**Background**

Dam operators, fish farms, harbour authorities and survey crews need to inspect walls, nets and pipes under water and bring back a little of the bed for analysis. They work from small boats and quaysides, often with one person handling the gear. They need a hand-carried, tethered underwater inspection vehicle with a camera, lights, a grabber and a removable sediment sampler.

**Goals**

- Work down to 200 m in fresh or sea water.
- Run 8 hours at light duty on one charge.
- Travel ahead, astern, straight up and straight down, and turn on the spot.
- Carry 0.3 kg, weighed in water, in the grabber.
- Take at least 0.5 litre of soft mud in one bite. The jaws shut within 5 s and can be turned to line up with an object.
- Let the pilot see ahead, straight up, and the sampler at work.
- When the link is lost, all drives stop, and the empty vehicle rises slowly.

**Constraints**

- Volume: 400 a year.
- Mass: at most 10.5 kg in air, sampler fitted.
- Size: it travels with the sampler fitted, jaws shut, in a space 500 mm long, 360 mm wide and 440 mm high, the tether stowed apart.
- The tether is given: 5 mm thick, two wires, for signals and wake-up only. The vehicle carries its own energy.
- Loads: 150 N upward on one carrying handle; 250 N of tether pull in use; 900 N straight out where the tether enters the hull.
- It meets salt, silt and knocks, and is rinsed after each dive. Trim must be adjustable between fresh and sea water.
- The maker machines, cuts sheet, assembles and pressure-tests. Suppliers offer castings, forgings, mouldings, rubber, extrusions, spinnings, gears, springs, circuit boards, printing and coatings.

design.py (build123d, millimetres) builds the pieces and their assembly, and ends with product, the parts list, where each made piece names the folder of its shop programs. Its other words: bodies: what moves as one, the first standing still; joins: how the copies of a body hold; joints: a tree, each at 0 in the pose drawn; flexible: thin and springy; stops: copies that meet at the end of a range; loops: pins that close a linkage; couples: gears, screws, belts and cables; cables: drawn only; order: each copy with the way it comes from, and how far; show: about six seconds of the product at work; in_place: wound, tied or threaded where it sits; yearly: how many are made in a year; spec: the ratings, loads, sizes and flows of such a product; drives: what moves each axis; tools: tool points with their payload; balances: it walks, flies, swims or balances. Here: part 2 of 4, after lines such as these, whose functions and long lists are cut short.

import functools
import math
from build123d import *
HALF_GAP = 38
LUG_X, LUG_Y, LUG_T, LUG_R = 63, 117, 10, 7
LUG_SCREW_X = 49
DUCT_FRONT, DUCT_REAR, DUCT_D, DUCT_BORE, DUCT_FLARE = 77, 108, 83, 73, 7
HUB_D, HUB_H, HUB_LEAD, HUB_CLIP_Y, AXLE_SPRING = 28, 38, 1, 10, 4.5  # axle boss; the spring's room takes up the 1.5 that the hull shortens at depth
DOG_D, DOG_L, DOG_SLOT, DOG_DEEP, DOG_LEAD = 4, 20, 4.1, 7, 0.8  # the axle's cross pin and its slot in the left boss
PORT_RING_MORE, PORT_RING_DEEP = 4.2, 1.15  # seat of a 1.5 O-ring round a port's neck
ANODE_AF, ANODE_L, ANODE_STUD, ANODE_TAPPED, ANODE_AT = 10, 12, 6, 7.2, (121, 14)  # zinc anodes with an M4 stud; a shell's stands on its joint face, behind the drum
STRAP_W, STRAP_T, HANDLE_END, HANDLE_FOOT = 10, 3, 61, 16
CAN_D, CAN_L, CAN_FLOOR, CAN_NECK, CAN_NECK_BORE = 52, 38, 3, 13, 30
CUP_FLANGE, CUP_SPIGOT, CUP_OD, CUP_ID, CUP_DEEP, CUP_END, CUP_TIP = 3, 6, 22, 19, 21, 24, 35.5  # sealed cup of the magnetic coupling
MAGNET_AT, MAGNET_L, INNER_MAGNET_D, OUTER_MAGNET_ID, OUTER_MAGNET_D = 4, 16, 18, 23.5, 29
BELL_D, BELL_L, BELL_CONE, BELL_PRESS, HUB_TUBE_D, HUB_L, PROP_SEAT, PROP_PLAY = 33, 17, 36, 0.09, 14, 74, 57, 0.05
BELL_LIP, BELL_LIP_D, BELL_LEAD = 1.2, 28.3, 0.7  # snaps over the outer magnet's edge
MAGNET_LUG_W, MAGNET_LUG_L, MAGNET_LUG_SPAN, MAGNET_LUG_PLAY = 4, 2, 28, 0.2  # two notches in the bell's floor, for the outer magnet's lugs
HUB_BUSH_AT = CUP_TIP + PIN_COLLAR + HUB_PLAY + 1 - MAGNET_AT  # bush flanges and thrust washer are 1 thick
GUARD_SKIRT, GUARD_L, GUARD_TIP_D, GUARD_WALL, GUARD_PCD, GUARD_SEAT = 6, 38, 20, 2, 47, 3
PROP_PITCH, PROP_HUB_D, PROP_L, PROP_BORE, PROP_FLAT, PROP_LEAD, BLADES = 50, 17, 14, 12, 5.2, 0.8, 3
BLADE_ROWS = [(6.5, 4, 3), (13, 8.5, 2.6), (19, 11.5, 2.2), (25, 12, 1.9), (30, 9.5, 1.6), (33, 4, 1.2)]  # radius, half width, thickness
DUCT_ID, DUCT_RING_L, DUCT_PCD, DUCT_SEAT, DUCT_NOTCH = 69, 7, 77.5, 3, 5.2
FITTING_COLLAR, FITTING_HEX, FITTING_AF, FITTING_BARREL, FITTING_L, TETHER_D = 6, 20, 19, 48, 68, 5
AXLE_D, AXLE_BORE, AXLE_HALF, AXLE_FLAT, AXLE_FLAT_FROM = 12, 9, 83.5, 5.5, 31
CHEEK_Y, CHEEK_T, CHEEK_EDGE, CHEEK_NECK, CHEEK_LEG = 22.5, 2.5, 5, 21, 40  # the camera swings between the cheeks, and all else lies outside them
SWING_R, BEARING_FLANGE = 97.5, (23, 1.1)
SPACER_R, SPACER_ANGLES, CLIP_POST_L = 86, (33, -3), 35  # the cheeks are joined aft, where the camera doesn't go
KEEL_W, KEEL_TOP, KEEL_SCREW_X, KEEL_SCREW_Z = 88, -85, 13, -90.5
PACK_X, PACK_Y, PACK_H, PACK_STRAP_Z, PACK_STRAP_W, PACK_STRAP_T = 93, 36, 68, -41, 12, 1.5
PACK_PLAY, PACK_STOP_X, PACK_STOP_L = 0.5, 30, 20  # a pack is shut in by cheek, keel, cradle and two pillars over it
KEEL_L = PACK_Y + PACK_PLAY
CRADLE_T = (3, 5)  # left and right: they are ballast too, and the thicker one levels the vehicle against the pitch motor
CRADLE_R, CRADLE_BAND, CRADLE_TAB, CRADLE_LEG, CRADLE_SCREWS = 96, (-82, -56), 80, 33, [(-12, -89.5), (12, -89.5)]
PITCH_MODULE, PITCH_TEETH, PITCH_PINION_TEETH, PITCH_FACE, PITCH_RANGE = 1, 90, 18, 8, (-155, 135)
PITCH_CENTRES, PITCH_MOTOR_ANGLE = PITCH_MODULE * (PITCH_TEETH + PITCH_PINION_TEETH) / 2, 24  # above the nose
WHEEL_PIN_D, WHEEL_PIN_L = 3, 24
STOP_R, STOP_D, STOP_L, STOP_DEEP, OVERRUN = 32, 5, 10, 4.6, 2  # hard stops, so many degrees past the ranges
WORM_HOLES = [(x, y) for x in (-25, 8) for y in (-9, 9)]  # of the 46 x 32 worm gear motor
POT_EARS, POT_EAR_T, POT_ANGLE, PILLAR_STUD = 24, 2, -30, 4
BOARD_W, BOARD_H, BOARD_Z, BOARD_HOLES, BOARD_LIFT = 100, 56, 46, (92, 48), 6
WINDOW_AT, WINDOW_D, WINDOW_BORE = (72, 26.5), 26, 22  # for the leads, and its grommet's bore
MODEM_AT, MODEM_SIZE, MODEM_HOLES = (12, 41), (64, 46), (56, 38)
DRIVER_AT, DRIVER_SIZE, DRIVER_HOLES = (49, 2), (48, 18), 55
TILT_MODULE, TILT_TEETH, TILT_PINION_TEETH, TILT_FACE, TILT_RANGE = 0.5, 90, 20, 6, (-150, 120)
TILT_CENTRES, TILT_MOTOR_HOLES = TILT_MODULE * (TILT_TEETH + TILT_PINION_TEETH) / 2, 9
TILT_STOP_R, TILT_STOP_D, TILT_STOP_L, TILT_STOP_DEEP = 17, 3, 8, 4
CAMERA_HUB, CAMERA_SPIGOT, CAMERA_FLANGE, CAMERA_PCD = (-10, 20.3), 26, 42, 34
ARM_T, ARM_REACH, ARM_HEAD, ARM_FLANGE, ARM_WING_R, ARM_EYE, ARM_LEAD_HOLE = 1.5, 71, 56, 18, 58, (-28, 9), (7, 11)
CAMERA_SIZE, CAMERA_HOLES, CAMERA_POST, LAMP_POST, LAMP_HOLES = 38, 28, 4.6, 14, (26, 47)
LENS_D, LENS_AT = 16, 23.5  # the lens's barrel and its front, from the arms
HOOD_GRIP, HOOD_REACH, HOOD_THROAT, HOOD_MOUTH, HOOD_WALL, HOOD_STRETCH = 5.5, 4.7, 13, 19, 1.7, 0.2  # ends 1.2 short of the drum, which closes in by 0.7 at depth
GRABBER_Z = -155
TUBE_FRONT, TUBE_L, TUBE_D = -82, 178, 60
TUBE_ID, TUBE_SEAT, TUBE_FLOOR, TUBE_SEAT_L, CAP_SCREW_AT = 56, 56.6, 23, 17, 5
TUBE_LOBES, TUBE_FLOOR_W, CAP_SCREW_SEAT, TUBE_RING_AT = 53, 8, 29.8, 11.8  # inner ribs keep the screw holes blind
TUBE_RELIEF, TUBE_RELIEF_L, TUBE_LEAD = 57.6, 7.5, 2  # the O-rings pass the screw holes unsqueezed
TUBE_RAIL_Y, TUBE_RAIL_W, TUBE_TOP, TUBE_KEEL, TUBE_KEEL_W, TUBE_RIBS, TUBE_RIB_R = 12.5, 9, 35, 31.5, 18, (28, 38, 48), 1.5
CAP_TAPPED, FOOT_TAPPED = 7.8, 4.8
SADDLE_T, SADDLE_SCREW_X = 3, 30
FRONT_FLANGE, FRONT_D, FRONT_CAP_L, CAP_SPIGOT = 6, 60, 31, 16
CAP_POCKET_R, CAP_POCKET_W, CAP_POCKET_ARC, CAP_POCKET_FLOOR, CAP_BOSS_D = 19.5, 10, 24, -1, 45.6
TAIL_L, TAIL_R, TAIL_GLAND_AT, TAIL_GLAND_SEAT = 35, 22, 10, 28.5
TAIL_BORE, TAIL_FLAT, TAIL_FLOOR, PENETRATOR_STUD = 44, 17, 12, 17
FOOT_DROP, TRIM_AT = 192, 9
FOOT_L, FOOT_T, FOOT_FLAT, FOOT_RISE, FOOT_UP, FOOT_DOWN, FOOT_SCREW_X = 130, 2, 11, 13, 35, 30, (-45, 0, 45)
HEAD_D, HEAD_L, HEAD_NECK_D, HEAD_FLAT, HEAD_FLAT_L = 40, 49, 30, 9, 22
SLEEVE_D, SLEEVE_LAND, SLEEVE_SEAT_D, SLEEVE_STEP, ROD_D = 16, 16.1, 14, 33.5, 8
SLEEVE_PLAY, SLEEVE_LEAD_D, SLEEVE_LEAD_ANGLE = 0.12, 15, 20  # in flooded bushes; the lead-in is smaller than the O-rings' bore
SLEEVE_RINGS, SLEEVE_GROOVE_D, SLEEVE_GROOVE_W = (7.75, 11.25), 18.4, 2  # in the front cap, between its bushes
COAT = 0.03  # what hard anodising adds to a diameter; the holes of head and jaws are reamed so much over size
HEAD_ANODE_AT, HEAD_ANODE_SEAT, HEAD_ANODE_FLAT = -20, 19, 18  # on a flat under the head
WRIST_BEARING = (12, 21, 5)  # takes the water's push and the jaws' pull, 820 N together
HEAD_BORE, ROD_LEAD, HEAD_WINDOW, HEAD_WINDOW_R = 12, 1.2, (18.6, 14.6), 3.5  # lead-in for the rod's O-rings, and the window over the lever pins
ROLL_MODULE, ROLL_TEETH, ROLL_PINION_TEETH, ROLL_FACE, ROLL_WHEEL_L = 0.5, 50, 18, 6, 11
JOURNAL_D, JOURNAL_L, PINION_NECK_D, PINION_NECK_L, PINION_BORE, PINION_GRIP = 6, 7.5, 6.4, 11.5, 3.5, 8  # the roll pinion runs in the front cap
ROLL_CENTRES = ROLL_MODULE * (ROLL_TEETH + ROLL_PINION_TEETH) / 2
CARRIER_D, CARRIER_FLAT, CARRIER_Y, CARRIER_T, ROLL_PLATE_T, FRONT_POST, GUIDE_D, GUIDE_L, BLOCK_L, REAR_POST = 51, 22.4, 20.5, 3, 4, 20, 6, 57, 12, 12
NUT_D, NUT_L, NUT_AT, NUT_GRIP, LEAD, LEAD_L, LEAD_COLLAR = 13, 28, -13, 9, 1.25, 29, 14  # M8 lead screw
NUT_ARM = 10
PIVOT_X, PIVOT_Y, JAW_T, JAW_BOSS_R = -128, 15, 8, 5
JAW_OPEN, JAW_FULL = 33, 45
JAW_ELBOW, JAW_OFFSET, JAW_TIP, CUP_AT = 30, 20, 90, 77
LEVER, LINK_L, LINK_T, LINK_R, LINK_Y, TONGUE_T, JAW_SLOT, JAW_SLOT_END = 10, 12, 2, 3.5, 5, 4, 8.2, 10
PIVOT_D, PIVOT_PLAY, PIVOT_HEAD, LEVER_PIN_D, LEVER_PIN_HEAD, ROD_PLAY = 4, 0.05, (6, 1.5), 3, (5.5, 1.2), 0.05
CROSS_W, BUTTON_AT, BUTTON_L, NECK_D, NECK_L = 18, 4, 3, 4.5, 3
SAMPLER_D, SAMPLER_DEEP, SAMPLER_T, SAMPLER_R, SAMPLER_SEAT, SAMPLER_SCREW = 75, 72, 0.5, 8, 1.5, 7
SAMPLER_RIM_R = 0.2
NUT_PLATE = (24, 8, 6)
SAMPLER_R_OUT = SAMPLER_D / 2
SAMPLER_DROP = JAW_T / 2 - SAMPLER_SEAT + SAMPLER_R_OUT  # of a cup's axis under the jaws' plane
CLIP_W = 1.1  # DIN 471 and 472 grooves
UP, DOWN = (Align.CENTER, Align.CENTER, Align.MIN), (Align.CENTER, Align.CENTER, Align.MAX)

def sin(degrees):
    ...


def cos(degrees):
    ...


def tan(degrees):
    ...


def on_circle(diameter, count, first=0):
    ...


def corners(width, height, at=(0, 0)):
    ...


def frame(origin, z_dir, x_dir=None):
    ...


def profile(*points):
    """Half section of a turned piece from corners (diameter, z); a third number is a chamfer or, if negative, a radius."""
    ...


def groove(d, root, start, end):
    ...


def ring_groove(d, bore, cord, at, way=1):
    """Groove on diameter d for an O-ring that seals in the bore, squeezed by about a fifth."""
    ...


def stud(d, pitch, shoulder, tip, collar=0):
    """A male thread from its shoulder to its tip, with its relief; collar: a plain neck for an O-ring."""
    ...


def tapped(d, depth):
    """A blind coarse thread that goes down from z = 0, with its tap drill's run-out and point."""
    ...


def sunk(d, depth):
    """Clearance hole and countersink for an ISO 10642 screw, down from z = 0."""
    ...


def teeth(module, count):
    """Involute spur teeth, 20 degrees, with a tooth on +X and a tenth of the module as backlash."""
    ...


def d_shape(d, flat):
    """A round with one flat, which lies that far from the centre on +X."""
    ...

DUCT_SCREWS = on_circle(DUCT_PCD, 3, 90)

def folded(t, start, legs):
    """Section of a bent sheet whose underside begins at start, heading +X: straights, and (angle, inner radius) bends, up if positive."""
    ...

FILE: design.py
def make_coupling_hub():
    """z = 0 is the mouth of the bell. Soaked and warm it grows 0.25 of its 0.6 end play, and the outer magnet's seat 0.18:
    the seat only centres the magnet, whose lugs drive it with 12 N each, and the lip keeps 0.25 of its catch."""
    stem, clip, step, seat = PROP_BORE - PROP_PLAY, PROP_SEAT + PROP_L, CUP_END - MAGNET_AT + 1, OUTER_MAGNET_D - BELL_PRESS
    with BuildPart() as hub:
        revolve(profile((seat, BELL_LIP), (BELL_LIP_D, BELL_LIP), (BELL_LIP_D, BELL_LEAD), (BELL_LIP_D + 2 * BELL_LEAD * tan(30), 0), (BELL_D, 0, 0.3), (BELL_D, BELL_L), (HUB_TUBE_D, BELL_CONE), (HUB_TUBE_D, PROP_SEAT), (stem, PROP_SEAT), *groove(stem, 11.5, clip, clip + CLIP_W),
                        (stem, HUB_L, 0.3), (7, HUB_L, 0.3), (7, HUB_BUSH_AT), (12, HUB_BUSH_AT), (12, step), (OUTER_MAGNET_ID, step), (OUTER_MAGNET_ID, MAGNET_L), (seat, MAGNET_L)), Axis.Z)
        with BuildSketch(Plane.XY.offset(MAGNET_L)):
            SlotOverall(MAGNET_LUG_SPAN, MAGNET_LUG_W, rotation=90)
        extrude(amount=MAGNET_LUG_L, mode=Mode.SUBTRACT)
        with Locations((PROP_FLAT - PROP_PLAY + 2, 0, PROP_SEAT)):
            Box(4, PROP_BORE, HUB_L - PROP_SEAT, align=UP, mode=Mode.SUBTRACT)
    return hub.part


def chord(row, hand, more=0):
    """The two ends of a blade's section, on the helix of the propeller's pitch."""
    r, half, _ = row
    return [Vector(r, side * (half + more), hand * side * (half + more) * PROP_PITCH / (2 * math.pi * r)) for side in (-1, 1)]


def blade(hand):
    sections, edge = [], Vector(0, 0, 0.5)
    for row in BLADE_ROWS:
        (a, b), belly = chord(row, hand), Vector(0, 0, row[2] / 2)
        sections.append(Wire([Edge.make_three_point_arc(a + edge, (a + b) / 2 + belly, b + edge), Edge.make_line(b + edge, b - edge), Edge.make_three_point_arc(b - edge, (a + b) / 2 - belly, a - edge), Edge.make_line(a - edge, a + edge)]))
    return Solid.make_loft(sections)


def propeller(hand):
    with BuildPart() as screw:
        revolve(Rot(0, 0, 60) * profile((0, -PROP_L / 2), (PROP_HUB_D - 0.3, -PROP_L / 2), (PROP_HUB_D, 0), (PROP_HUB_D - 0.3, PROP_L / 2), (0, PROP_L / 2)), Axis.Z)
        with PolarLocations(0, BLADES):
            add(blade(hand))
        extrude(d_shape(PROP_BORE, PROP_FLAT), amount=PROP_L, both=True, mode=Mode.SUBTRACT)
        with Locations(*[frame((0, 0, end * (PROP_L / 2 - PROP_LEAD)), (0, 0, end)) for end in (-1, 1)]):
            Cone(PROP_BORE / 2 + 0.1, PROP_BORE / 2 + 0.6, PROP_LEAD, align=UP, mode=Mode.SUBTRACT)
    return screw.part


def make_left_propeller():
    return propeller(1)


def make_right_propeller():
    return propeller(-1)


def screw_channels(more, floor):
    """The four channels in the guard's cone that lead the key to its screws."""
    with BuildPart() as channels:
        with BuildSketch(Plane.XY.offset(floor)):
            with PolarLocations(GUARD_PCD / 2 + 4, 4):
                SlotCenterToCenter(8, 5.2 + 2 * more)
        extrude(amount=GUARD_L, taper=-0.6)
    return channels.part


@functools.cache
def guard_room():
    slant = GUARD_WALL * math.hypot(1, (CAN_D - GUARD_TIP_D) / 2 / (GUARD_L - GUARD_SKIRT))
    with BuildPart() as room:
        revolve(profile((0, 0), (CAN_D - 2 * slant, 0), (CAN_D - 0.4 - 2 * slant, GUARD_SKIRT), (GUARD_TIP_D - 2 * slant, GUARD_L), (0, GUARD_L)), Axis.Z)
        add(screw_channels(GUARD_WALL - 0.2, -1), mode=Mode.SUBTRACT)
    return room.part


def make_cone_guard():
    with BuildPart() as guard:
        revolve(profile((0, 0), (CAN_D, 0), (CAN_D - 0.4, GUARD_SKIRT), (GUARD_TIP_D, GUARD_L), (0, GUARD_L)), Axis.Z)
        with BuildPart(mode=Mode.PRIVATE) as ribs:  # a rib each side of every channel
            with BuildSketch(Plane.XY.offset(GUARD_SKIRT - 1)):
                with PolarLocations(0, 2, angular_range=180), Locations((0, -4), (0, 4)):
                    Rectangle(CAN_D + 4, 2)
            extrude(amount=GUARD_L - GUARD_SKIRT + 1, taper=0.6)
            revolve(profile((0, 0), (CAN_D - 1, 0), (CAN_D - 2, GUARD_SKIRT + 9), (GUARD_TIP_D + 8, GUARD_L), (0, GUARD_L)), Axis.Z, mode=Mode.INTERSECT)
        add(ribs.part)
        add(guard_room(), mode=Mode.SUBTRACT)
        add(screw_channels(0, GUARD_SEAT), mode=Mode.SUBTRACT)
        with Locations(*on_circle(GUARD_PCD, 4)):
            Cylinder(1.4, 2 * GUARD_SEAT, mode=Mode.SUBTRACT)
    return guard.part


def make_duct_ring():
    """z = 0 lies on the duct's end; the liner reaches forward."""
    front = DUCT_FRONT - DUCT_REAR
    with BuildPart() as ring:
        revolve(profile((DUCT_ID, front, -1.2), (DUCT_BORE - 0.1, front, 0.4), (DUCT_BORE - 0.1, 0), (DUCT_D, 0), (DUCT_D, DUCT_RING_L, -2), (DUCT_ID, DUCT_RING_L, -1.2)), Axis.Z)
        with BuildSketch(Plane.XY.offset(DUCT_SEAT)):
            with PolarLocations(DUCT_PCD / 2 + 3, 3, 90):
                SlotCenterToCenter(6, DUCT_NOTCH)
        extrude(amount=DUCT_RING_L, mode=Mode.SUBTRACT)
        with Locations(*DUCT_SCREWS):
            Cylinder(1.35, 2 * DUCT_SEAT, mode=Mode.SUBTRACT)
    return ring.part


# ---------------------------------------------------------------- pendulum and camera

PIN_PRESS = 0.02  # dowel holes are reamed this much under size
PINION_PLAY = 0.04  # pinions drive by their flats, and retaining compound keeps them on
CHEEK_OUT, BEARING_AT = CHEEK_Y + CHEEK_T, CHEEK_Y - BEARING_FLANGE[1]
AXLE_CLIPS = sorted([CAMERA_HUB[0] - CLIP_W / 2, *[side * at for side in (-1, 1) for at in (BEARING_AT - CLIP_W / 2, BEARING_AT + 5 + CLIP_W / 2)]])
PITCH_WHEEL_Y = CAMERA_HUB[0] - CLIP_W  # its right face
WHEEL_PIN_Y, DOG_Y = PITCH_WHEEL_Y - PITCH_FACE + WHEEL_PIN_D / 2, -HALF_GAP - HUB_H - DOG_LEAD - DOG_D / 2


def make_axle():
    """Local Z runs to the right. One cross pin drives it from the pitch wheel, and another drives the left shell."""
    end = lambda side: [(AXLE_BORE, side * AXLE_HALF), (AXLE_D - 0.04, side * AXLE_HALF, 0.6), (AXLE_D - 0.04, side * (AXLE_FLAT_FROM - 1)), (AXLE_D, side * (AXLE_FLAT_FROM - 1.5))][::-side]
    with BuildPart() as axle:
        revolve(profile(*end(-1), *[p for at in AXLE_CLIPS for p in groove(AXLE_D, 11.5, at - CLIP_W / 2, at + CLIP_W / 2)], *end(1)), Axis.Z)
        with Locations((AXLE_FLAT + 2 - 0.03, 0, AXLE_FLAT_FROM)):
            Box(4, AXLE_D, AXLE_HALF, align=UP, mode=Mode.SUBTRACT)  # drives the angle sensor
        for d, at in ((WHEEL_PIN_D, WHEEL_PIN_Y), (DOG_D, DOG_Y)):
            with Locations(frame((0, 0, at), (1, 0, 0))):
                Cylinder((d - PIN_PRESS) / 2, AXLE_D + 2, mode=Mode.SUBTRACT)
    return axle.part


def stop_groove(radius, pin, first, last):
    """The groove in which a stop pin runs between two angles."""
    with BuildSketch() as slot:
        SlotArc(Edge.make_circle(radius, start_angle=first - OVERRUN, end_angle=last + OVERRUN), pin + 1)
    return slot.sketch


PITCH_STOP_ARC = (-90 - PITCH_RANGE[1], -90 - PITCH_RANGE[0])  # the pin stands under the axle
TILT_STOP_ARC = (-90 - TILT_RANGE[1], -90 - TILT_RANGE[0])  # the pin stands over the axle, and the wheel's Y points down


def make_pitch_wheel():
    with BuildPart() as wheel:
        extrude(teeth(PITCH_MODULE, PITCH_TEETH), amount=PITCH_FACE)
        revolve(profile((0, 0), (AXLE_D + 1, 0), (AXLE_D + 0.02, 0.5), (AXLE_D + 0.02, PITCH_FACE - 0.5), (AXLE_D + 1, PITCH_FACE), (0, PITCH_FACE)), Axis.Z, mode=Mode.SUBTRACT)
        with BuildSketch(Plane.XY.offset(PITCH_FACE)):
            add(stop_groove(STOP_R, STOP_D, *PITCH_STOP_ARC))
        extrude(amount=-STOP_DEEP, mode=Mode.SUBTRACT)
        with BuildSketch(Plane.XY.offset(PITCH_FACE)):
            SlotCenterToCenter(WHEEL_PIN_L, WHEEL_PIN_D)
        extrude(amount=-WHEEL_PIN_D, mode=Mode.SUBTRACT)
    return wheel.part


def pinion(module, count, face, shaft, flat):
    with BuildPart() as gear:
        extrude(teeth(module, count), amount=face)
        extrude(d_shape(shaft + PINION_PLAY, flat + PINION_PLAY / 2), amount=face, mode=Mode.SUBTRACT)
    return gear.part


def make_pitch_pinion():
    return pinion(PITCH_MODULE, PITCH_PINION_TEETH, PITCH_FACE + 1, 6, 2.5)


def turned(x, y, degrees):
    return x * cos(degrees) - y * sin(degrees), x * sin(degrees) + y * cos(degrees)


KEEL_SCREWS = [(-KEEL_SCREW_X, KEEL_SCREW_Z), (KEEL_SCREW_X, KEEL_SCREW_Z)]
SPACERS = [turned(SPACER_R, 0, angle) for angle in SPACER_ANGLES]
PINION_AT = turned(-PITCH_CENTRES, 0, -PITCH_MOTOR_ANGLE)
WORM_SCREWS = [turned(-PITCH_CENTRES - y, x, -PITCH_MOTOR_ANGLE) for x, y in WORM_HOLES]
MODEM_SCREWS, BOARD_SCREWS = corners(*MODEM_HOLES, MODEM_AT), corners(*BOARD_HOLES, (0, BOARD_Z))
DRIVER_SCREWS = [(DRIVER_AT[0] + side * DRIVER_HOLES / 2, DRIVER_AT[1]) for side in (-1, 1)]
PACK_STOPS = [(side * PACK_STOP_X, KEEL_TOP + PACK_H + PACK_PLAY + 3) for side in (-1, 1)]
POT_SCREWS, TILT_SCREWS = on_circle(2 * POT_EARS, 2, POT_ANGLE), [(-TILT_CENTRES, side * TILT_MOTOR_HOLES / 2) for side in (-1, 1)]


def cheek_holes(left):
    """A cheek's clearance holes, as (diameter, places); its tapped M3 holes; and its stop pin's diameter and place."""
    if left:
        return [(4.5, KEEL_SCREWS + SPACERS), (3.4, WORM_SCREWS)], MODEM_SCREWS + DRIVER_SCREWS + PACK_STOPS, (STOP_D, (0, -STOP_R))
    return [(4.5, KEEL_SCREWS + SPACERS), (4.1, [(-TILT_CENTRES, 0)]), (1.8, TILT_SCREWS)], BOARD_SCREWS + DRIVER_SCREWS + POT_SCREWS + PACK_STOPS, (TILT_STOP_D, (0, TILT_STOP_R))


def cheek_outline(left):
    """A leg down to the keel, a frame above for a board, an arm ahead for a motor, and one aft for driver, spacers and cables."""
    (front, low), _, _, (rear, high) = MODEM_SCREWS if left else BOARD_SCREWS
    edge, leg, (x, z) = CHEEK_EDGE, CHEEK_LEG / 2, SPACERS[0]
    tail = [(leg, -SWING_R), (leg, -CHEEK_NECK), (SPACER_R + edge + 1, 10 - CHEEK_NECK), (SPACER_R + edge + 1, 30), (x + edge, z + edge + 1), (rear + edge, z + edge + 1), (rear + edge, high + edge), (front - edge, high + edge)]
    if left:
        pad = [turned(-PITCH_CENTRES + u, v, -PITCH_MOTOR_ANGLE) for u, v in ((9 + edge, 8 + edge), (-9 - edge, 8 + edge), (-9 - edge, -25 - edge), (9 + edge, -25 - edge))]
        nose = [(front - edge, low + edge), *pad]
    else:
        nose = [(front - edge, low - edge), (-PACK_STOP_X - edge - 1, 8)]
    with BuildSketch() as outline:
        Polygon(*tail, *nose, (-PACK_STOP_X - edge - 1, -CHEEK_NECK), (-leg, -CHEEK_NECK), (-leg, -SWING_R), align=None)
        Circle(SWING_R - 0.1, mode=Mode.INTERSECT)
        fillet(outline.vertices(), edge - 2)
        with Locations(WINDOW_AT):
            Circle(WINDOW_D / 2, mode=Mode.SUBTRACT)
        with Locations(((front + rear) / 2, (low + high) / 2 + 1)):
            RectangleRounded(rear - front - edge, high - low - edge - 2, 8, mode=Mode.SUBTRACT)
        if left:
            with Locations(PINION_AT):
                Circle(5.5, mode=Mode.SUBTRACT)
    return outline.sketch


def cheek(left):
    """X aft, Y up; the left cheek's outer face is its top, the right one's its underside."""
    holes, threads, (pin, pin_at) = cheek_holes(left)
    with BuildPart() as plate:
        extrude(cheek_outline(left), amount=CHEEK_T)
        for d, places in [*holes, (3, threads), (pin - PIN_PRESS, [pin_at]), (21 - PIN_PRESS, [(0, 0)])]:
            with Locations(*places):
                Cylinder(d / 2, 3 * CHEEK_T, mode=Mode.SUBTRACT)
    return plate.part


def make_left_cheek():
    return cheek(True)


def make_right_cheek():
    return cheek(False)


def keel_outline():
    with BuildSketch() as outline:
        Circle(SWING_R)
        with Locations((0, KEEL_TOP)):
            Rectangle(KEEL_W, SWING_R, align=(Align.CENTER, Align.MAX), mode=Mode.INTERSECT)
    return outline.sketch


def make_keel():
    """One under each pack, as far from the axle as the drum allows; z = 0 lies on the cheek."""
    with BuildPart() as keel:
        extrude(keel_outline(), amount=KEEL_L)
        with Locations(*[frame((x, y, 0), (0, 0, -1)) for x, y in KEEL_SCREWS]):
            add(tapped(4, 9), mode=Mode.SUBTRACT)
        with Locations(*[(x, y, KEEL_L) for x, y in CRADLE_SCREWS]):
            add(tapped(3, 8), mode=Mode.SUBTRACT)
    return keel.part


CRADLE_HALF = PACK_X / 2 + PACK_PLAY  # inside


def cradle_tab():
    with BuildSketch() as outline:
        Circle(CRADLE_R)
        with Locations((0, CRADLE_BAND[1])):
            Rectangle(CRADLE_TAB, CRADLE_R, align=(Align.CENTER, Align.MAX), mode=Mode.INTERSECT)
    return outline.sketch


def cradle(t):
    """A channel round a pack's lower half, whose tab is screwed to the keel's end; z = 0 is its outer face."""
    low, high = CRADLE_BAND
    with BuildPart() as part:
        extrude(Plane.XZ.offset(-high) * folded(t, (0, 0), [CRADLE_HALF - t, (90, t), CRADLE_LEG - t]), amount=high - low, dir=(0, -1, 0))
        mirror(about=Plane.YZ)
        extrude(cradle_tab(), amount=t)
        with Locations(*[frame((x, y, 0), (0, 0, -1)) for x, y in CRADLE_SCREWS]):
            add(sunk(3, t), mode=Mode.SUBTRACT)
    return part.part


def make_left_cradle():
    return cradle(CRADLE_T[0])


def make_right_cradle():
    return cradle(CRADLE_T[1])


CAMERA_SCREWS = on_circle(CAMERA_PCD, 3)


def camera_wheel_blank():
    """Hub for two 6801 bearings; the camera's lead is wound on its flange."""
    (left, right), tip, seat = CAMERA_HUB, TILT_MODULE * (TILT_TEETH + 2), 21 - 0.05
    with BuildPart() as blank:
        revolve(profile((seat, left, 0.3), (CAMERA_SPIGOT - 0.05, left, 0.5), (CAMERA_SPIGOT - 0.05, ARM_T), (CAMERA_FLANGE, ARM_T, 0.3), (CAMERA_FLANGE, right - TILT_FACE), (tip, right - TILT_FACE), (tip, right),
                        (seat, right, 0.3), (seat, right - 5), (19, right - 5), (19, left + 5), (seat, left + 5)), Axis.Z)
    return blank.part


def toothed(module, count, start, face):
    """What the hob takes from a blank."""
    with BuildPart() as gaps:
        with BuildSketch(Plane.XY.offset(start)):
            Circle(module * (count / 2 + 2))
            add(teeth(module, count), mode=Mode.SUBTRACT)
        extrude(amount=face)
    return gaps.part


def make_camera_wheel():
    with BuildPart() as wheel:
        add(camera_wheel_blank())
        add(toothed(TILT_MODULE, TILT_TEETH, CAMERA_HUB[1] - TILT_FACE, TILT_FACE), mode=Mode.SUBTRACT)
        with Locations(*[frame((x, y, ARM_T), (0, 0, -1)) for x, y in CAMERA_SCREWS]):
            add(tapped(2.5, 8), mode=Mode.SUBTRACT)
        with BuildSketch(Plane.XY.offset(CAMERA_HUB[1])):
            add(stop_groove(TILT_STOP_R, TILT_STOP_D, *TILT_STOP_ARC))
        extrude(amount=-TILT_STOP_DEEP, mode=Mode.SUBTRACT)
    return wheel.part


def make_tilt_pinion():
    return pinion(TILT_MODULE, TILT_PINION_TEETH, TILT_FACE, 3, 1)


ARM_BEND = ARM_REACH - 2 * ARM_T  # where the flange's bend begins
ARM_HOLES = [(d, wide / 2, side * high / 2) for d, wide, high in ((2.4, CAMERA_HOLES, CAMERA_HOLES), (3.4, *LAMP_HOLES)) for side in (-1, 1)] + [(*ARM_LEAD_HOLE, 0)]  # in the flange


def arm_outline():
    with BuildSketch() as outline:
        Circle(ARM_WING_R)
        Rectangle(3 * ARM_WING_R, ARM_WING_R + 1, align=(Align.CENTER, Align.MAX), mode=Mode.SUBTRACT)
        Circle(CAMERA_FLANGE / 2)
        Polygon((0, 0), (-30, ARM_HEAD / 2), (-ARM_BEND, ARM_HEAD / 2), (-ARM_BEND, -ARM_HEAD / 2), (10 - ARM_BEND, -ARM_HEAD / 2), (-10, -CAMERA_PCD / 2), align=None)
        fillet([v for v in outline.vertices() if v.X > 1 - ARM_BEND and abs(v.Y) > 1 or v.X > 1], 4)
        Circle(CAMERA_SPIGOT / 2 + 0.1, mode=Mode.SUBTRACT)
        with Locations(*CAMERA_SCREWS):
            Circle(1.4, mode=Mode.SUBTRACT)
        with Locations((ARM_EYE[0], 0)):
            Circle(ARM_EYE[1] / 2, mode=Mode.SUBTRACT)
    return outline.sketch


def make_camera_arm():
    """Two of these, back to back, carry camera and lamp. Their wings, one up and one down, are the lamp's heat sink."""
    with BuildPart() as arm:
        extrude(arm_outline(), amount=ARM_T)
        extrude(Plane((-ARM_BEND, 0, 0), x_dir=(-1, 0, 0), z_dir=(0, 1, 0)) * folded(ARM_T, (0, 0), [(90, ARM_T), ARM_FLANGE - 2 * ARM_T]), amount=ARM_HEAD / 2, both=True)
        for d, z, y in ARM_HOLES:
            with Locations(frame((-ARM_REACH, y, z), (1, 0, 0))):
                Cylinder(d / 2, 3 * ARM_T, mode=Mode.SUBTRACT)
    return arm.part


def make_lens_hood():
    """Stretched over the lens's barrel, whose front is z = 0. It stands between the ring lamp and every place where the drum would mirror it into the lens."""
    bore = LENS_D - HOOD_STRETCH
    with BuildPart() as hood:
        revolve(profile((bore, -HOOD_GRIP, 0.3), (bore + 2 * HOOD_WALL, -HOOD_GRIP), (bore + 2 * HOOD_WALL + 0.2, 0), (HOOD_MOUTH + 2 * HOOD_WALL, HOOD_REACH), (HOOD_MOUTH, HOOD_REACH),
                        (HOOD_THROAT, 0.5), (HOOD_THROAT, 0), (bore, 0)), Axis.Z)
    return hood.part


def make_main_board():
    with BuildPart() as board:
        with BuildSketch():
            RectangleRounded(BOARD_W, BOARD_H, 3)
            with Locations(*corners(*BOARD_HOLES)):
                Circle(1.6, mode=Mode.SUBTRACT)
        extrude(amount=1.6)
    return board.part


# ---------------------------------------------------------------- grabber and sampler


def tube_bore():
    with BuildSketch() as bore:
        Circle(TUBE_ID / 2)
        with Locations((-TUBE_RAIL_Y, TUBE_TOP - 8), (TUBE_RAIL_Y, TUBE_TOP - 8)):
            Rectangle(TUBE_RAIL_W, 16, mode=Mode.SUBTRACT)
        Circle(TUBE_LOBES / 2)
        with Locations((0, -TUBE_FLOOR - 5)):
            RectangleRounded(TUBE_FLOOR_W, 10, 1, mode=Mode.SUBTRACT)
    return bore.sketch


def tube_section():
    with BuildSketch() as section:
        Circle(TUBE_D / 2)
        with Locations((-TUBE_RAIL_Y, TUBE_TOP - 8), (TUBE_RAIL_Y, TUBE_TOP - 8)):
            RectangleRounded(TUBE_RAIL_W, 16, 1)
        with Locations((0, 5 - TUBE_KEEL)):
            RectangleRounded(TUBE_KEEL_W, 10, 0.5)
        with Locations(*[(side * TUBE_D / 2 * cos(a), TUBE_D / 2 * sin(a)) for a in TUBE_RIBS for side in (-1, 1)]):
            Circle(TUBE_RIB_R)
        add(tube_bore(), mode=Mode.SUBTRACT)
    return section.sketch


def make_grabber_tube():
    with BuildPart() as tube:
        extrude(tube_section(), amount=TUBE_L)
        for end, way in ((0, 1), (TUBE_L, -1)):
            seat = ((0, 0), (TUBE_RELIEF + 0.6, 0), (TUBE_RELIEF, 0.3), (TUBE_RELIEF, TUBE_RELIEF_L), (TUBE_SEAT, TUBE_RELIEF_L + TUBE_LEAD), (TUBE_SEAT, TUBE_SEAT_L), (0, TUBE_SEAT_L))
            revolve(profile(*[(d, end + way * z) for d, z in seat]), Axis.Z, mode=Mode.SUBTRACT)
            with Locations(*[frame((0, side * CAP_SCREW_SEAT, end + way * CAP_SCREW_AT), (0, side, 0)) for side in (-1, 1)]):
                Cylinder(1.7, 6, align=DOWN, mode=Mode.SUBTRACT)
                Cylinder(3, 2, align=UP, mode=Mode.SUBTRACT)
        with Locations(*[frame((y, TUBE_TOP, x - TUBE_FRONT), (0, 1, 0)) for x, y in corners(2 * SADDLE_SCREW_X, 2 * TUBE_RAIL_Y)]):
            add(tapped(4, 6.1), mode=Mode.SUBTRACT)
        with Locations(*[frame((0, -TUBE_KEEL, x - TUBE_FRONT), (0, -1, 0)) for x in FOOT_SCREW_X]):
            add(tapped(3, FOOT_TAPPED), mode=Mode.SUBTRACT)
    return tube.part


def cap_spigot():
    d, step = TUBE_SEAT - 0.06, TUBE_RELIEF - 0.1
    return [(step, 0), (step, TUBE_RELIEF_L - 0.3), (d, TUBE_RELIEF_L + 0.7), *ring_groove(d, TUBE_SEAT, 2, TUBE_RING_AT), (d, CAP_SPIGOT, 0.6)]


CAP_SCREWS = [frame((0, side * (TUBE_RELIEF - 0.1) / 2, CAP_SCREW_AT), (0, side, 0)) for side in (-1, 1)]
CAP_REAR = FRONT_CAP_L - FRONT_FLANGE


def cap_pockets():
    with BuildSketch() as pockets:
        for k in range(4):
            SlotArc(Edge.make_circle(CAP_POCKET_R, start_angle=45 + 90 * k - CAP_POCKET_ARC / 2, end_angle=45 + 90 * k + CAP_POCKET_ARC / 2), CAP_POCKET_W)
    return pockets.sketch


def make_front_cap():
    """z = 0 lies on the tube's end. The sleeve's O-rings go into their grooves before the bushes are pressed in, and pass no edge."""
    front, rear = -FRONT_FLANGE, CAP_REAR
    seals = [p for at in SLEEVE_RINGS[::-1] for p in groove(SLEEVE_LAND, SLEEVE_GROOVE_D, at + SLEEVE_GROOVE_W / 2, at - SLEEVE_GROOVE_W / 2)]
    with BuildPart() as cap:
        revolve(profile((18, front, 0.5), (FRONT_D, front, -3), (FRONT_D, 0), *cap_spigot(), (CAP_BOSS_D, CAP_SPIGOT), (CAP_BOSS_D, rear, 0.3), (18, rear, 0.5), (18, rear - 11.2), (SLEEVE_LAND, rear - 11.2, 0.4),
                        *seals, (SLEEVE_LAND, front + 11.2, 0.4), (18, front + 11.2)), Axis.Z)
        with Locations(*[(x, y, rear) for x, y in on_circle(2 * CARRIER_Y, 2)]):
            add(tapped(3, 9), mode=Mode.SUBTRACT)
        with Locations((0, ROLL_CENTRES, rear)):
            Cylinder(JOURNAL_D / 2, JOURNAL_L + 1, align=DOWN, mode=Mode.SUBTRACT)
            Cone(JOURNAL_D / 2, JOURNAL_D / 2 + 0.4, 0.4, align=DOWN, mode=Mode.SUBTRACT)
        with Locations(*CAP_SCREWS):
            add(tapped(3, CAP_TAPPED), mode=Mode.SUBTRACT)
        extrude(Plane.XY.offset(CAP_POCKET_FLOOR) * cap_pockets(), amount=rear - CAP_POCKET_FLOOR, dir=(0, 0, 1), mode=Mode.SUBTRACT)
    return cap.part


def tail_pocket():
    """The penetrator's nut bears on one of its flats."""
    with BuildSketch() as pocket:
        Circle(TAIL_BORE / 2)
        Rectangle(TAIL_BORE + 2, 2 * TAIL_FLAT, mode=Mode.INTERSECT)
        fillet(pocket.vertices().filter_by(lambda v: abs(v.Y) > 1), 8)
    return pocket.sketch


def make_tail_cap():
    """z = 0 lies on the tube's end, and Z runs forward."""
    with BuildPart() as cap:
        revolve(profile((0, -TAIL_L), (TUBE_D, -TAIL_L, -TAIL_R), (TUBE_D, 0), *cap_spigot(), (0, CAP_SPIGOT)), Axis.Z)
        extrude(Plane.XY.offset(TAIL_FLOOR - TAIL_L) * tail_pocket(), amount=TAIL_L + CAP_SPIGOT, mode=Mode.SUBTRACT)
        with Locations(*CAP_SCREWS):
            add(tapped(3, CAP_TAPPED), mode=Mode.SUBTRACT)
        with Locations(frame((0, TAIL_GLAND_SEAT, -TAIL_GLAND_AT), (0, 1, 0))):
            Cylinder(9.5, 3, align=UP, mode=Mode.SUBTRACT)
            Cylinder((10 + PORT_RING_MORE) / 2, 2 * PORT_RING_DEEP, mode=Mode.SUBTRACT)
            Cylinder(5.1, 14, align=DOWN, mode=Mode.SUBTRACT)
    return cap.part

def make_saddle():
    with BuildPart() as saddle:
        with BuildSketch():
            RectangleRounded(2 * HANDLE_END, 2 * (HALF_GAP + LUG_T), 3)
            RectangleRounded(2 * SADDLE_SCREW_X - 14, 2 * HALF_GAP, 6, mode=Mode.SUBTRACT)
            with Locations((-LUG_SCREW_X, 0), (LUG_SCREW_X, 0)):
                SlotOverall(2 * HALF_GAP - 16, 13, rotation=90, mode=Mode.SUBTRACT)
            with Locations(*corners(2 * LUG_SCREW_X, 2 * HALF_GAP + LUG_T)):
                Circle(2.25, mode=Mode.SUBTRACT)
        extrude(amount=-SADDLE_T)
        with Locations(*corners(2 * SADDLE_SCREW_X, 2 * TUBE_RAIL_Y)):
            add(sunk(4, SADDLE_T), mode=Mode.SUBTRACT)
    return saddle.part


FOOT_R = FOOT_T
FOOT_CREST = (FOOT_R + FOOT_T) * (1 - cos(FOOT_UP)) + FOOT_RISE * sin(FOOT_UP) + FOOT_R * (cos(FOOT_DOWN) - cos(FOOT_UP))
FOOT_Z = GRABBER_Z - TUBE_KEEL - FOOT_T
FOOT_LEG = (FOOT_DROP + FOOT_Z + FOOT_CREST) / sin(FOOT_DOWN)
FOOT_WING = FOOT_FLAT + (2 * FOOT_R + FOOT_T) * sin(FOOT_UP) + FOOT_RISE * cos(FOOT_UP) + FOOT_R * sin(FOOT_DOWN)  # where a wing's underside begins
TRIM_HOLES = [frame((0, side * (FOOT_WING + TRIM_AT * cos(FOOT_DOWN)), FOOT_CREST - TRIM_AT * sin(FOOT_DOWN)), (0, side * sin(FOOT_DOWN), cos(FOOT_DOWN))) * Pos(0, 0, FOOT_T) for side in (-1, 1)]


def make_foot():
    with BuildPart() as foot:
        extrude(Plane.YZ * folded(FOOT_T, (0, 0), [FOOT_FLAT, (FOOT_UP, FOOT_R), FOOT_RISE, (-FOOT_UP - FOOT_DOWN, FOOT_R), FOOT_LEG]), amount=FOOT_L / 2, both=True)
        mirror(about=Plane.XZ)
        with Locations(*[frame((x, 0, 0), (0, 0, -1)) for x in FOOT_SCREW_X]):
            add(sunk(3, FOOT_T), mode=Mode.SUBTRACT)
        with Locations(*TRIM_HOLES):
            Cylinder(2.25, 3 * FOOT_T, mode=Mode.SUBTRACT)  # for a trim plate against a list
    return foot.part


HEAD_AT = TUBE_FRONT - FRONT_FLANGE - 1.4  # the wrist bearing keeps the head 0.4 off the front bush's flange
SLEEVE_FLAT, SLEEVE_SCREW = 6.3, 8.5
ROLL_PLATE_AT = CAP_REAR + FRONT_POST  # along the tube
SLEEVE_END = TUBE_FRONT + ROLL_PLATE_AT - WRIST_BEARING[2] - HEAD_AT
SLEEVE_L = SLEEVE_END + WRIST_BEARING[2] - 0.3
ROD_BORE = ROD_D + COAT
HEAD_BORE_END = -JAW_SLOT_END - (HEAD_BORE - ROD_BORE - ROD_LEAD) / 2 / tan(30)
HEAD_ANODE = frame((0, -HEAD_ANODE_SEAT, HEAD_ANODE_AT), (0, -1, 0), (1, 0, 0))


def jaw_head_blank():
    """Head and roll sleeve in one; z = 0 is the shoulder. The rod's O-rings enter from the front, over a 30 degree lead-in."""
    d, seat, clip = SLEEVE_D - SLEEVE_PLAY, SLEEVE_SEAT_D - 0.02 - COAT, SLEEVE_STEP + ROLL_WHEEL_L
    lead = (d - SLEEVE_LEAD_D) / 2 / tan(SLEEVE_LEAD_ANGLE)
    with BuildPart() as blank:
        revolve(profile((HEAD_BORE, -HEAD_L), (HEAD_D, -HEAD_L, -3), (HEAD_D, -14), (HEAD_NECK_D, -5), (HEAD_NECK_D, 0, 0.5), (d, 0), (d, SLEEVE_STEP - lead), (SLEEVE_LEAD_D, SLEEVE_STEP),
                        (seat, SLEEVE_STEP), *groove(seat, 13.4, clip, clip + CLIP_W), (seat, SLEEVE_END), (WRIST_BEARING[0], SLEEVE_END), (WRIST_BEARING[0], SLEEVE_L, 0.3), (ROD_BORE, SLEEVE_L, 0.4),
                        (ROD_BORE, ROD_LEAD / 2 / tan(30) - JAW_SLOT_END), (HEAD_BORE, HEAD_BORE_END)), Axis.Z)
    return blank.part


def head_window():
    with BuildSketch() as window:
        with Locations((0, HEAD_AT - PIVOT_X)):
            RectangleRounded(*HEAD_WINDOW, HEAD_WINDOW_R)
    return window.sketch


def make_jaw_head():
    """Anodised all over, bore and pivot holes too, so that it touches no steel; only its anode's seat is cut bare."""
    with BuildPart() as head:
        add(jaw_head_blank())
        with Locations((0, 0, -JAW_SLOT_END)):
            Box(HEAD_D + 2, JAW_SLOT, HEAD_L, align=DOWN, mode=Mode.SUBTRACT)
        with Locations(*[(0, side * (HEAD_FLAT + HEAD_D / 4), -HEAD_L) for side in (-1, 1)]):
            Box(HEAD_D, HEAD_D / 2, HEAD_FLAT_L, align=UP, mode=Mode.SUBTRACT)
        with Locations(*[frame((side * PIVOT_Y, 0, PIVOT_X - HEAD_AT), (0, 1, 0)) for side in (-1, 1)]):
            Cylinder((PIVOT_D + COAT) / 2, HEAD_D, mode=Mode.SUBTRACT)
        extrude(Plane((0, 0, 0), x_dir=(1, 0, 0), z_dir=(0, 1, 0)) * head_window(), amount=HEAD_D, both=True, mode=Mode.SUBTRACT)
        with Locations((0, SLEEVE_FLAT + 1, SLEEVE_STEP + SLEEVE_SCREW)):
            Box(SLEEVE_D, 2, 4, mode=Mode.SUBTRACT)  # for the roll wheel's set screw
        with Locations(HEAD_ANODE):
            Box(HEAD_D, HEAD_ANODE_FLAT, 2, align=UP, mode=Mode.SUBTRACT)
            add(tapped(4, ANODE_TAPPED), mode=Mode.SUBTRACT)
    return head.part


PIVOT_GRIP, LEVER_GRIP = 2 * HEAD_FLAT + 0.2, TONGUE_T + 2 * LINK_T + 0.2


def clipped_pin(size, head, high, grip, root):
    """An E-clip holds it, so that the jaws can be changed from outside; z = 0 is under the head."""
    d = size - PIVOT_PLAY
    with BuildPart() as pin:
        revolve(profile((0, -high), (head, -high, 0.4), (head, 0), (d, 0), *groove(d, root, grip, grip + 0.7), (d, grip + 2, 0.3), (0, grip + 2)), Axis.Z)
    return pin.part


def make_pivot_pin():
    return clipped_pin(PIVOT_D, *PIVOT_HEAD, PIVOT_GRIP, 3.2)


def make_lever_pin():
    return clipped_pin(LEVER_PIN_D, *LEVER_PIN_HEAD, LEVER_GRIP, 2.3)


LEVER_PIN = (LEVER * sin(JAW_FULL / 2), LEVER * cos(JAW_FULL / 2))  # from the pivot of the shut left jaw


def jaw_outline():
    """The left jaw, shut, about its pivot."""
    with BuildSketch() as outline:
        with BuildLine(mode=Mode.PRIVATE) as spine:
            FilletPolyline((0, 0), (-JAW_ELBOW, -JAW_OFFSET), (JAW_BOSS_R - JAW_TIP, -JAW_OFFSET), radius=25)
        SlotArc(spine.wire(), 2 * JAW_BOSS_R)
    return outline.sketch


def tongue_outline():
    with BuildSketch() as outline:
        SlotCenterPoint((LEVER_PIN[0] / 2, LEVER_PIN[1] / 2), (0, 0), 2 * LINK_R + 0.6)
    return outline.sketch


def make_left_jaw():
    with BuildPart() as jaw:
        extrude(jaw_outline(), amount=JAW_T / 2, both=True)
        extrude(tongue_outline(), amount=TONGUE_T / 2, both=True)
        with Locations(frame((-CUP_AT, -JAW_OFFSET, -SAMPLER_DROP), (0, 1, 0))):
            Cylinder(SAMPLER_R_OUT, 4 * JAW_BOSS_R, mode=Mode.SUBTRACT)  # the cup's seat
        Cylinder((PIVOT_D + COAT) / 2, JAW_T, mode=Mode.SUBTRACT)
        with Locations(LEVER_PIN):
            Cylinder((LEVER_PIN_D + COAT) / 2, JAW_T, mode=Mode.SUBTRACT)
        with Locations(*[(side * SAMPLER_SCREW - CUP_AT, -JAW_OFFSET) for side in (-1, 1)]):
            Cylinder(1.7, JAW_T, mode=Mode.SUBTRACT)
    return jaw.part


def make_right_jaw():
    with BuildPart() as jaw:
        add(mirror(make_left_jaw(), Plane.XZ, mode=Mode.PRIVATE))
    return jaw.part


SAMPLER_GAP = 0.25  # of each rim from the middle at the end of the listed stroke; the screw can pull 1.3 further, so that the rims always meet
SAMPLER_HOLE_AT = SAMPLER_DEEP + SAMPLER_GAP - PIVOT_Y - JAW_OFFSET  # from the cup's bottom


def make_sampler_cup():
    """The trimmed rim is brushed round when the cup is polished."""
    inside = SAMPLER_D - 2 * SAMPLER_T
    with BuildPart() as cup:
        revolve(profile((0, 0), (SAMPLER_D, 0, -SAMPLER_R), (SAMPLER_D, SAMPLER_DEEP, -SAMPLER_RIM_R), (inside, SAMPLER_DEEP, -SAMPLER_RIM_R), (inside, SAMPLER_T, SAMPLER_T - SAMPLER_R), (0, SAMPLER_T)), Axis.Z)
        with Locations(*[frame((side * SAMPLER_SCREW, SAMPLER_R_OUT, SAMPLER_HOLE_AT), (0, 1, 0)) for side in (-1, 1)]):
            Cylinder(1.7, 6, mode=Mode.SUBTRACT)
    return cup.part


def nut_plate_outline():
    with BuildSketch() as outline:
        Rectangle(NUT_PLATE[0], NUT_PLATE[2], align=(Align.CENTER, Align.MAX))
        with Locations((0, SAMPLER_T - SAMPLER_R_OUT)):
            Circle(SAMPLER_R_OUT - SAMPLER_T, mode=Mode.INTERSECT)
    return outline.sketch


def make_nut_plate():
    with BuildPart() as plate:
        extrude(nut_plate_outline(), amount=NUT_PLATE[1] / 2, both=True)
        with Locations(*[frame((side * SAMPLER_SCREW, 0, 0), (0, 1, 0)) for side in (-1, 1)]):
            Cylinder(1.5, 3 * NUT_PLATE[2], mode=Mode.SUBTRACT)
    return plate.part


# ---------------------------------------------------------------- inside the grabber

CARRIER_HOLES = on_circle(2 * CARRIER_Y, 2)
ROLL_MOTOR_SCREWS, JAW_MOTOR_SCREWS = [(-5.5, ROLL_CENTRES), (5.5, ROLL_CENTRES)], on_circle(17, 4, 45)
GROMMET_AT = 18.5


def roll_wheel_blank():
    tip = ROLL_MODULE * (ROLL_TEETH + 2)
    with BuildPart() as blank:
        revolve(profile((SLEEVE_SEAT_D, 0, 0.3), (tip, 0), (tip, ROLL_FACE), (23, ROLL_FACE), (23, ROLL_WHEEL_L, 0.3), (SLEEVE_SEAT_D, ROLL_WHEEL_L)), Axis.Z)
    return blank.part


def make_roll_wheel():
    with BuildPart() as wheel:
        add(roll_wheel_blank())
        add(toothed(ROLL_MODULE, ROLL_TEETH, 0, ROLL_FACE), mode=Mode.SUBTRACT)
        with Locations(frame((0, 0, SLEEVE_SCREW), (0, 1, 0))):
            Cylinder(1.5, 13, align=UP, mode=Mode.SUBTRACT)
    return wheel.part


ROLL_PINION_L = ROLL_FACE + PINION_NECK_L


def roll_pinion_blank():
    """z = 0 is where the teeth begin; the journal lies under it."""
    tip, journal = ROLL_MODULE * (ROLL_PINION_TEETH + 2), JOURNAL_D - 0.08
    with BuildPart() as blank:
        revolve(profile((PINION_BORE, -JOURNAL_L), (journal, -JOURNAL_L, 0.4), (journal, 0), (tip, 0), (tip, ROLL_FACE), (PINION_NECK_D, ROLL_FACE), (PINION_NECK_D, ROLL_PINION_L, 0.3),
                        (0, ROLL_PINION_L), (0, ROLL_PINION_L - PINION_GRIP), (PINION_BORE, ROLL_PINION_L - PINION_GRIP)), Axis.Z)
    return blank.part


def make_roll_pinion():
    """Its journal takes three quarters of the tooth load, and leaves the motor's shaft 30 N."""
    with BuildPart() as gear:
        add(roll_pinion_blank())
        add(toothed(ROLL_MODULE, ROLL_PINION_TEETH, 0, ROLL_FACE), mode=Mode.SUBTRACT)
        extrude(d_shape(3 + PINION_PLAY, 1 + PINION_PLAY / 2), amount=ROLL_PINION_L, mode=Mode.SUBTRACT)
    return gear.part


def carrier_plate(thickness, holes):
    """A plate that fills the tube; holes: (diameter, places)."""
    with BuildPart() as plate:
        with BuildSketch():
            add(d_shape(CARRIER_D, CARRIER_FLAT), rotation=-90)
            for d, places in [(3.4, CARRIER_HOLES), *holes]:
                with Locations(*places):
                    Circle(d / 2, mode=Mode.SUBTRACT)
        extrude(amount=thickness)
    return plate.part


def make_roll_plate():
    return carrier_plate(ROLL_PLATE_T, [(ROD_D + 1, [(0, 0)]), (6.1, [(0, ROLL_CENTRES)]), (2.4, ROLL_MOTOR_SCREWS)])


def make_jaw_plate():
    return carrier_plate(CARRIER_T, [(12.1, [(0, 0)]), (8, [(0, GROMMET_AT)]), (2.7, JAW_MOTOR_SCREWS)])


def make_guide_rod():
    with BuildPart() as rod:
        tip, end = -ROLL_PLATE_T - 5, GUIDE_L + BLOCK_L + 5
        revolve(profile((0, tip), *stud(3, 0.5, 0, tip)[::-1], (GUIDE_D, 0, 0.3), (GUIDE_D, GUIDE_L, 0.3), (3, GUIDE_L), *stud(3, 0.5, end - 8, end, 0.1), (0, end)), Axis.Z)
    return rod.part


def block_outline():
    with BuildSketch() as outline:
        SlotOverall(CARRIER_D - 1, 30)
    return outline.sketch


def make_thrust_block():
    """Holds a 608 bearing between a shoulder and a DIN 472 ring."""
    with BuildPart() as block:
        extrude(block_outline(), amount=BLOCK_L)
        revolve(profile((0, 0), (19, 0), (19, 2), (22, 2), *groove(22, 23, 9, 9 + CLIP_W), (22, BLOCK_L - 0.3), (22.6, BLOCK_L), (0, BLOCK_L)), Axis.Z, mode=Mode.SUBTRACT)
        with Locations(*CARRIER_HOLES):
            Cylinder(1.6, 3 * BLOCK_L, mode=Mode.SUBTRACT)
    return block.part


def make_lead_screw():
    """z = 0 is the collar's face on the bearing."""
    with BuildPart() as screw:
        revolve(profile((0, -LEAD_L), *stud(8, LEAD, -5.5, -LEAD_L)[::-1], (8, -5.5), (8, 0), (12, 0, 0.3), (12, LEAD_COLLAR, 0.3), (4, LEAD_COLLAR), (4, 4), (0, 3.3)), Axis.Z)
        with Locations(frame((0, 0, LEAD_COLLAR - 4), (1, 0, 0))):
            Cylinder(1.5, 7, align=UP, mode=Mode.SUBTRACT)
    return screw.part


def nut_outline():
    with BuildSketch() as outline:
        Circle(NUT_D / 2)
        SlotCenterPoint((CARRIER_Y / 2, 0), (0, 0), GUIDE_D + 4)
        fillet([v for v in outline.vertices() if 1 < v.X < NUT_D / 2 and abs(v.Y) > 1], 6)
    return outline.sketch


def make_lead_nut():
    with BuildPart() as nut:
        extrude(nut_outline(), amount=NUT_ARM)
        Cylinder(NUT_D / 2, NUT_L, align=UP)
        Cylinder(4, 3 * NUT_L, mode=Mode.SUBTRACT)
        with Locations((CARRIER_Y, 0)):
            Cylinder(GUIDE_D / 2 + 0.05, 3 * NUT_L, mode=Mode.SUBTRACT)
    return nut.part


def lever_pin(opening):
    """Station and half spacing of the pins on the jaws' levers."""
    return PIVOT_X + LEVER * sin(JAW_FULL / 2 - opening), PIVOT_Y - LEVER * cos(JAW_FULL / 2 - opening)


def crosshead_at(opening):
    x, y = lever_pin(opening)
    return x + math.sqrt(LINK_L**2 - (y - LINK_Y) ** 2)


ROD_AT = crosshead_at(JAW_OPEN) + BUTTON_AT + 0.05
ROD_L, ROD_RINGS = round(NUT_AT + NUT_GRIP - ROD_AT, 1), (24, 29)
ROD_END = ROD_L - NUT_GRIP - 2.5  # of the ground part
JAW_STROKE = [round(crosshead_at(opening) - crosshead_at(JAW_OPEN), 2) for opening in (JAW_FULL, 0)]
ROD_CLIP_AT = round(TUBE_FRONT + ROLL_PLATE_AT + ROLL_PLATE_T - JAW_STROKE[0] - ROD_AT, 2)  # the clip meets the roll plate when the jaws are wide open
ROD_CLIP_T, ROD_GROOVE_W = 0.7, 0.75  # DIN 6799 6 and its groove, whose rear wall backs the clip


def make_push_rod():
    """Its button turns freely in the crosshead, so that rolling doesn't move the jaws."""
    d = ROD_D - ROD_PLAY
    with BuildPart() as rod:
        revolve(profile((0, 0), (ROD_D - 0.4, 0, 0.3), (ROD_D - 0.4, BUTTON_L), (NECK_D, BUTTON_L), (NECK_D, BUTTON_L + NECK_L), (d, BUTTON_L + NECK_L), *[p for at in ROD_RINGS for p in ring_groove(d, ROD_D, 1.5, at)],
                        *groove(d, 6, ROD_CLIP_AT + ROD_CLIP_T - ROD_GROOVE_W, ROD_CLIP_AT + ROD_CLIP_T), (d, ROD_END), *stud(8, LEAD, ROD_END, ROD_L), (0, ROD_L)), Axis.Z)
    return rod.part


def crosshead_outline():
    end = BUTTON_AT + BUTTON_L + NECK_L
    with BuildSketch() as outline:
        with Locations(((end - LINK_R) / 2, 0)):
            RectangleRounded(end + LINK_R, CROSS_W, 2)
        with Locations((BUTTON_AT, 0)):
            Rectangle(BUTTON_L + 0.1, ROD_D + 2, align=(Align.MIN, Align.CENTER), mode=Mode.SUBTRACT)
            Rectangle(end, NECK_D + 0.2, align=(Align.MIN, Align.CENTER), mode=Mode.SUBTRACT)
    return outline.sketch


def make_crosshead():
    with BuildPart() as crosshead:
        extrude(crosshead_outline(), amount=TONGUE_T / 2, both=True)
        with Locations((0, -LINK_Y), (0, LINK_Y)):
            Cylinder((3 - PIN_PRESS) / 2, TONGUE_T, mode=Mode.SUBTRACT)
    return crosshead.part


def make_link():
    with BuildPart() as link:
        with BuildSketch():
            SlotCenterToCenter(LINK_L, 2 * LINK_R)
            with Locations((-LINK_L / 2, 0), (LINK_L / 2, 0)):
                Circle(1.55, mode=Mode.SUBTRACT)
        extrude(amount=LINK_T / 2, both=True)
    return link.part


# ---------------------------------------------------------------- bought parts

CAP_HEADS = {1.6: (3, 1.5), 2: (3.8, 1.5), 2.5: (4.5, 2), 3: (5.5, 2.5), 4: (7, 3), 5: (8.5, 4)}  # ISO 4762: head, key
KEYS = {3: 2, 4: 2.5, 5: 3}  # ISO 7380 and 10642


def socket_screw(d, length, head, top, key, deep):
    with BuildPart() as screw:
        revolve(profile((0, -length), (d, -length, 0.12 * d), *head, (0, top)), Axis.Z)
        with BuildSketch(Plane.XY.offset(top)):
            RegularPolygon(key / 2, 6, major_radius=False)
        extrude(amount=-deep, mode=Mode.SUBTRACT)
    return screw.part


@functools.cache
def cap_screw(d, length):
    head, key = CAP_HEADS[d]
    return socket_screw(d, length, [(d, 0), (head, 0), (head, d, 0.08 * d)], d, key, 0.55 * d)


@functools.cache
def button_screw(d, length):
    return socket_screw(d, length, [(d, 0), (1.9 * d, 0), (1.9 * d, 0.08 * d), (1.72 * d, 0.22 * d), (1.3 * d, 0.43 * d), (0.8 * d, 0.55 * d)], 0.55 * d, KEYS[d], 0.35 * d)


@functools.cache
def sunk_screw(d, length):
    return socket_screw(d, length, [(d, -0.62 * d), (2.24 * d, 0)], 0, KEYS[d], 0.44 * d)


@functools.cache
def set_screw(d, length):
    return socket_screw(d, length, [(d, 0)], 0, d / 2, d / 2)


@functools.cache
def sleeve(bore, outside, length):
    with BuildPart() as ring:
        revolve(profile((bore, 0), (outside, 0), (outside, length), (bore, length)), Axis.Z)
    return ring.part


@functools.cache
def dowel(d, length):
    with BuildPart() as pin:
        revolve(profile((0, 0), (d, 0, d / 10), (d, length, d / 10), (0, length)), Axis.Z)
    return pin.part


@functools.cache
def wafer(d, thickness):
    with BuildPart() as part:
        revolve(profile((0, 0), (d, 0, 0.2), (d, thickness, 0.2), (0, thickness)), Axis.Z)
    return part.part


BEARINGS = {"6801": (12, 21, 5), "608": (8, 22, 7), "686": (6, 13, 5)}


def bearing_ring(size, outer):
    bore, outside, width = BEARINGS[size]
    return sleeve(bore + 0.36 * (outside - bore), outside, width) if outer else sleeve(bore, bore + 0.32 * (outside - bore), width)


def make_pitch_bearing_outer():
    with BuildPart() as ring:
        add(bearing_ring("6801", True))
        add(sleeve(BEARINGS["6801"][1] - 1, *BEARING_FLANGE))
    return ring.part


@functools.cache
def o_ring(bore, cord):
    with BuildPart() as ring:
        Torus((bore + cord) / 2, cord / 2)
    return ring.part


@functools.cache
def shaft_circlip(root, lug, back):
    """DIN 471, 1 thick."""
    with BuildPart() as ring:
        with BuildSketch():
            with Locations((0, 0.2 * back)):
                Circle(root / 2 + 0.8 * back)
            with Locations((-3.35, -0.3 * root), (3.35, -0.3 * root)):
                Rectangle(3.4, root, align=(Align.CENTER, Align.MAX))
            Circle(root / 2 + lug, mode=Mode.INTERSECT)
            Circle(root / 2, mode=Mode.SUBTRACT)
            Rectangle(3.3, root, align=(Align.CENTER, Align.MAX), mode=Mode.SUBTRACT)
            with Locations(*[(x, -math.sqrt((root / 2 + lug - 1.7) ** 2 - x * x)) for x in (-3.35, 3.35)]):
                Circle(0.85, mode=Mode.SUBTRACT)
        extrude(amount=1)
    return ring.part


def make_bore_circlip():
    with BuildPart() as ring:
        with BuildSketch():
            Circle(11.5)
            with Locations((0, -0.5)):
                Circle(9.5, mode=Mode.SUBTRACT)
            with Locations((-4.3, -8.2), (4.3, -8.2)):
                Circle(2)
                Circle(1, mode=Mode.SUBTRACT)
            Rectangle(4.4, 13, align=(Align.CENTER, Align.MAX), mode=Mode.SUBTRACT)
        extrude(amount=1)
    return ring.part


@functools.cache
def e_clip(root):
    """DIN 6799."""
    outside, thickness = {2.3: (6, 0.6), 3.2: (7, 0.6), 4: (9, 0.7), 6: (12, 0.7)}[root]
    with BuildPart() as clip:
        with BuildSketch():
            Circle(outside / 2)
            Circle(root / 2, mode=Mode.SUBTRACT)
            Rectangle(outside, 0.83 * root, align=(Align.MIN, Align.CENTER), mode=Mode.SUBTRACT)
        extrude(amount=thickness)
    return clip.part


@functools.cache
def flanged_bush(bore, outside, length, flange):
    with BuildPart() as bush:
        revolve(profile((bore, 1 - length), (outside, 1 - length, 0.25), (outside, 0), (flange, 0), (flange, 1), (bore, 1, 0.3)), Axis.Z)
    return bush.part


@functools.cache
def hexagon(flats, height, bore=0, stud_d=0, stud_l=0, nose_d=0, nose_l=0, deep=0):
    """A hexagon on z = 0 with a stud below, a nose above, and a bore right through or that deep from the top."""
    with BuildPart() as part:
        revolve(profile((0, 0), (1.18 * flats, 0, 0.08 * flats), (1.18 * flats, height, 0.08 * flats), (0, height)), Axis.Z)
        with BuildSketch():
            RegularPolygon(flats / 2, 6, major_radius=False)
        extrude(amount=height, mode=Mode.INTERSECT)
        if stud_l:
            Cylinder(stud_d / 2, stud_l, align=DOWN)
        with Locations((0, 0, height)):
            if nose_l:
                Cylinder(nose_d / 2, nose_l, align=UP)
        if bore:
            with Locations((0, 0, height + nose_l)):
                Cylinder(bore / 2, deep or height + nose_l + stud_l, align=DOWN, mode=Mode.SUBTRACT)
    return part.part


def make_vent_plug():
    return socket_screw(10, 8, [(10, 0), (17, 0), (17, 4, 0.5)], 4, 5, 4)


def make_port_plug():
    with BuildPart() as plug:
        revolve(profile((12, 0), (16, 0, 0.5), (16, 11, 0.5), (13, 11), (13, 24), (7, 32), (4.2, 32), (4.2, 8), (12, 8)), Axis.Z)
    return plug.part


def grommet(hole, bore, plate):
    with BuildPart() as part:
        revolve(profile((bore, -1.5), (hole - 0.5, -1.5), (hole + 0.8, 0), (hole, 0), (hole, plate), (hole + 2.5, plate), (hole + 2.5, plate + 1.5, -0.7), (bore, plate + 1.5)), Axis.Z)
    return part.part


def make_tether_clip():
    """It only guides the tether; its eye stands upright beside the screw."""
    with BuildPart() as clip:
        with Locations((-4, 0, 0)):
            Box(18, 10, 2, align=UP)
        with Locations((-10.5, 0, 0)):
            Cylinder(4, 10, align=UP)
            Cylinder(TETHER_D / 2 + 0.1, 10, align=UP, mode=Mode.SUBTRACT)
        Cylinder(2.2, 5, mode=Mode.SUBTRACT)
    return clip.part
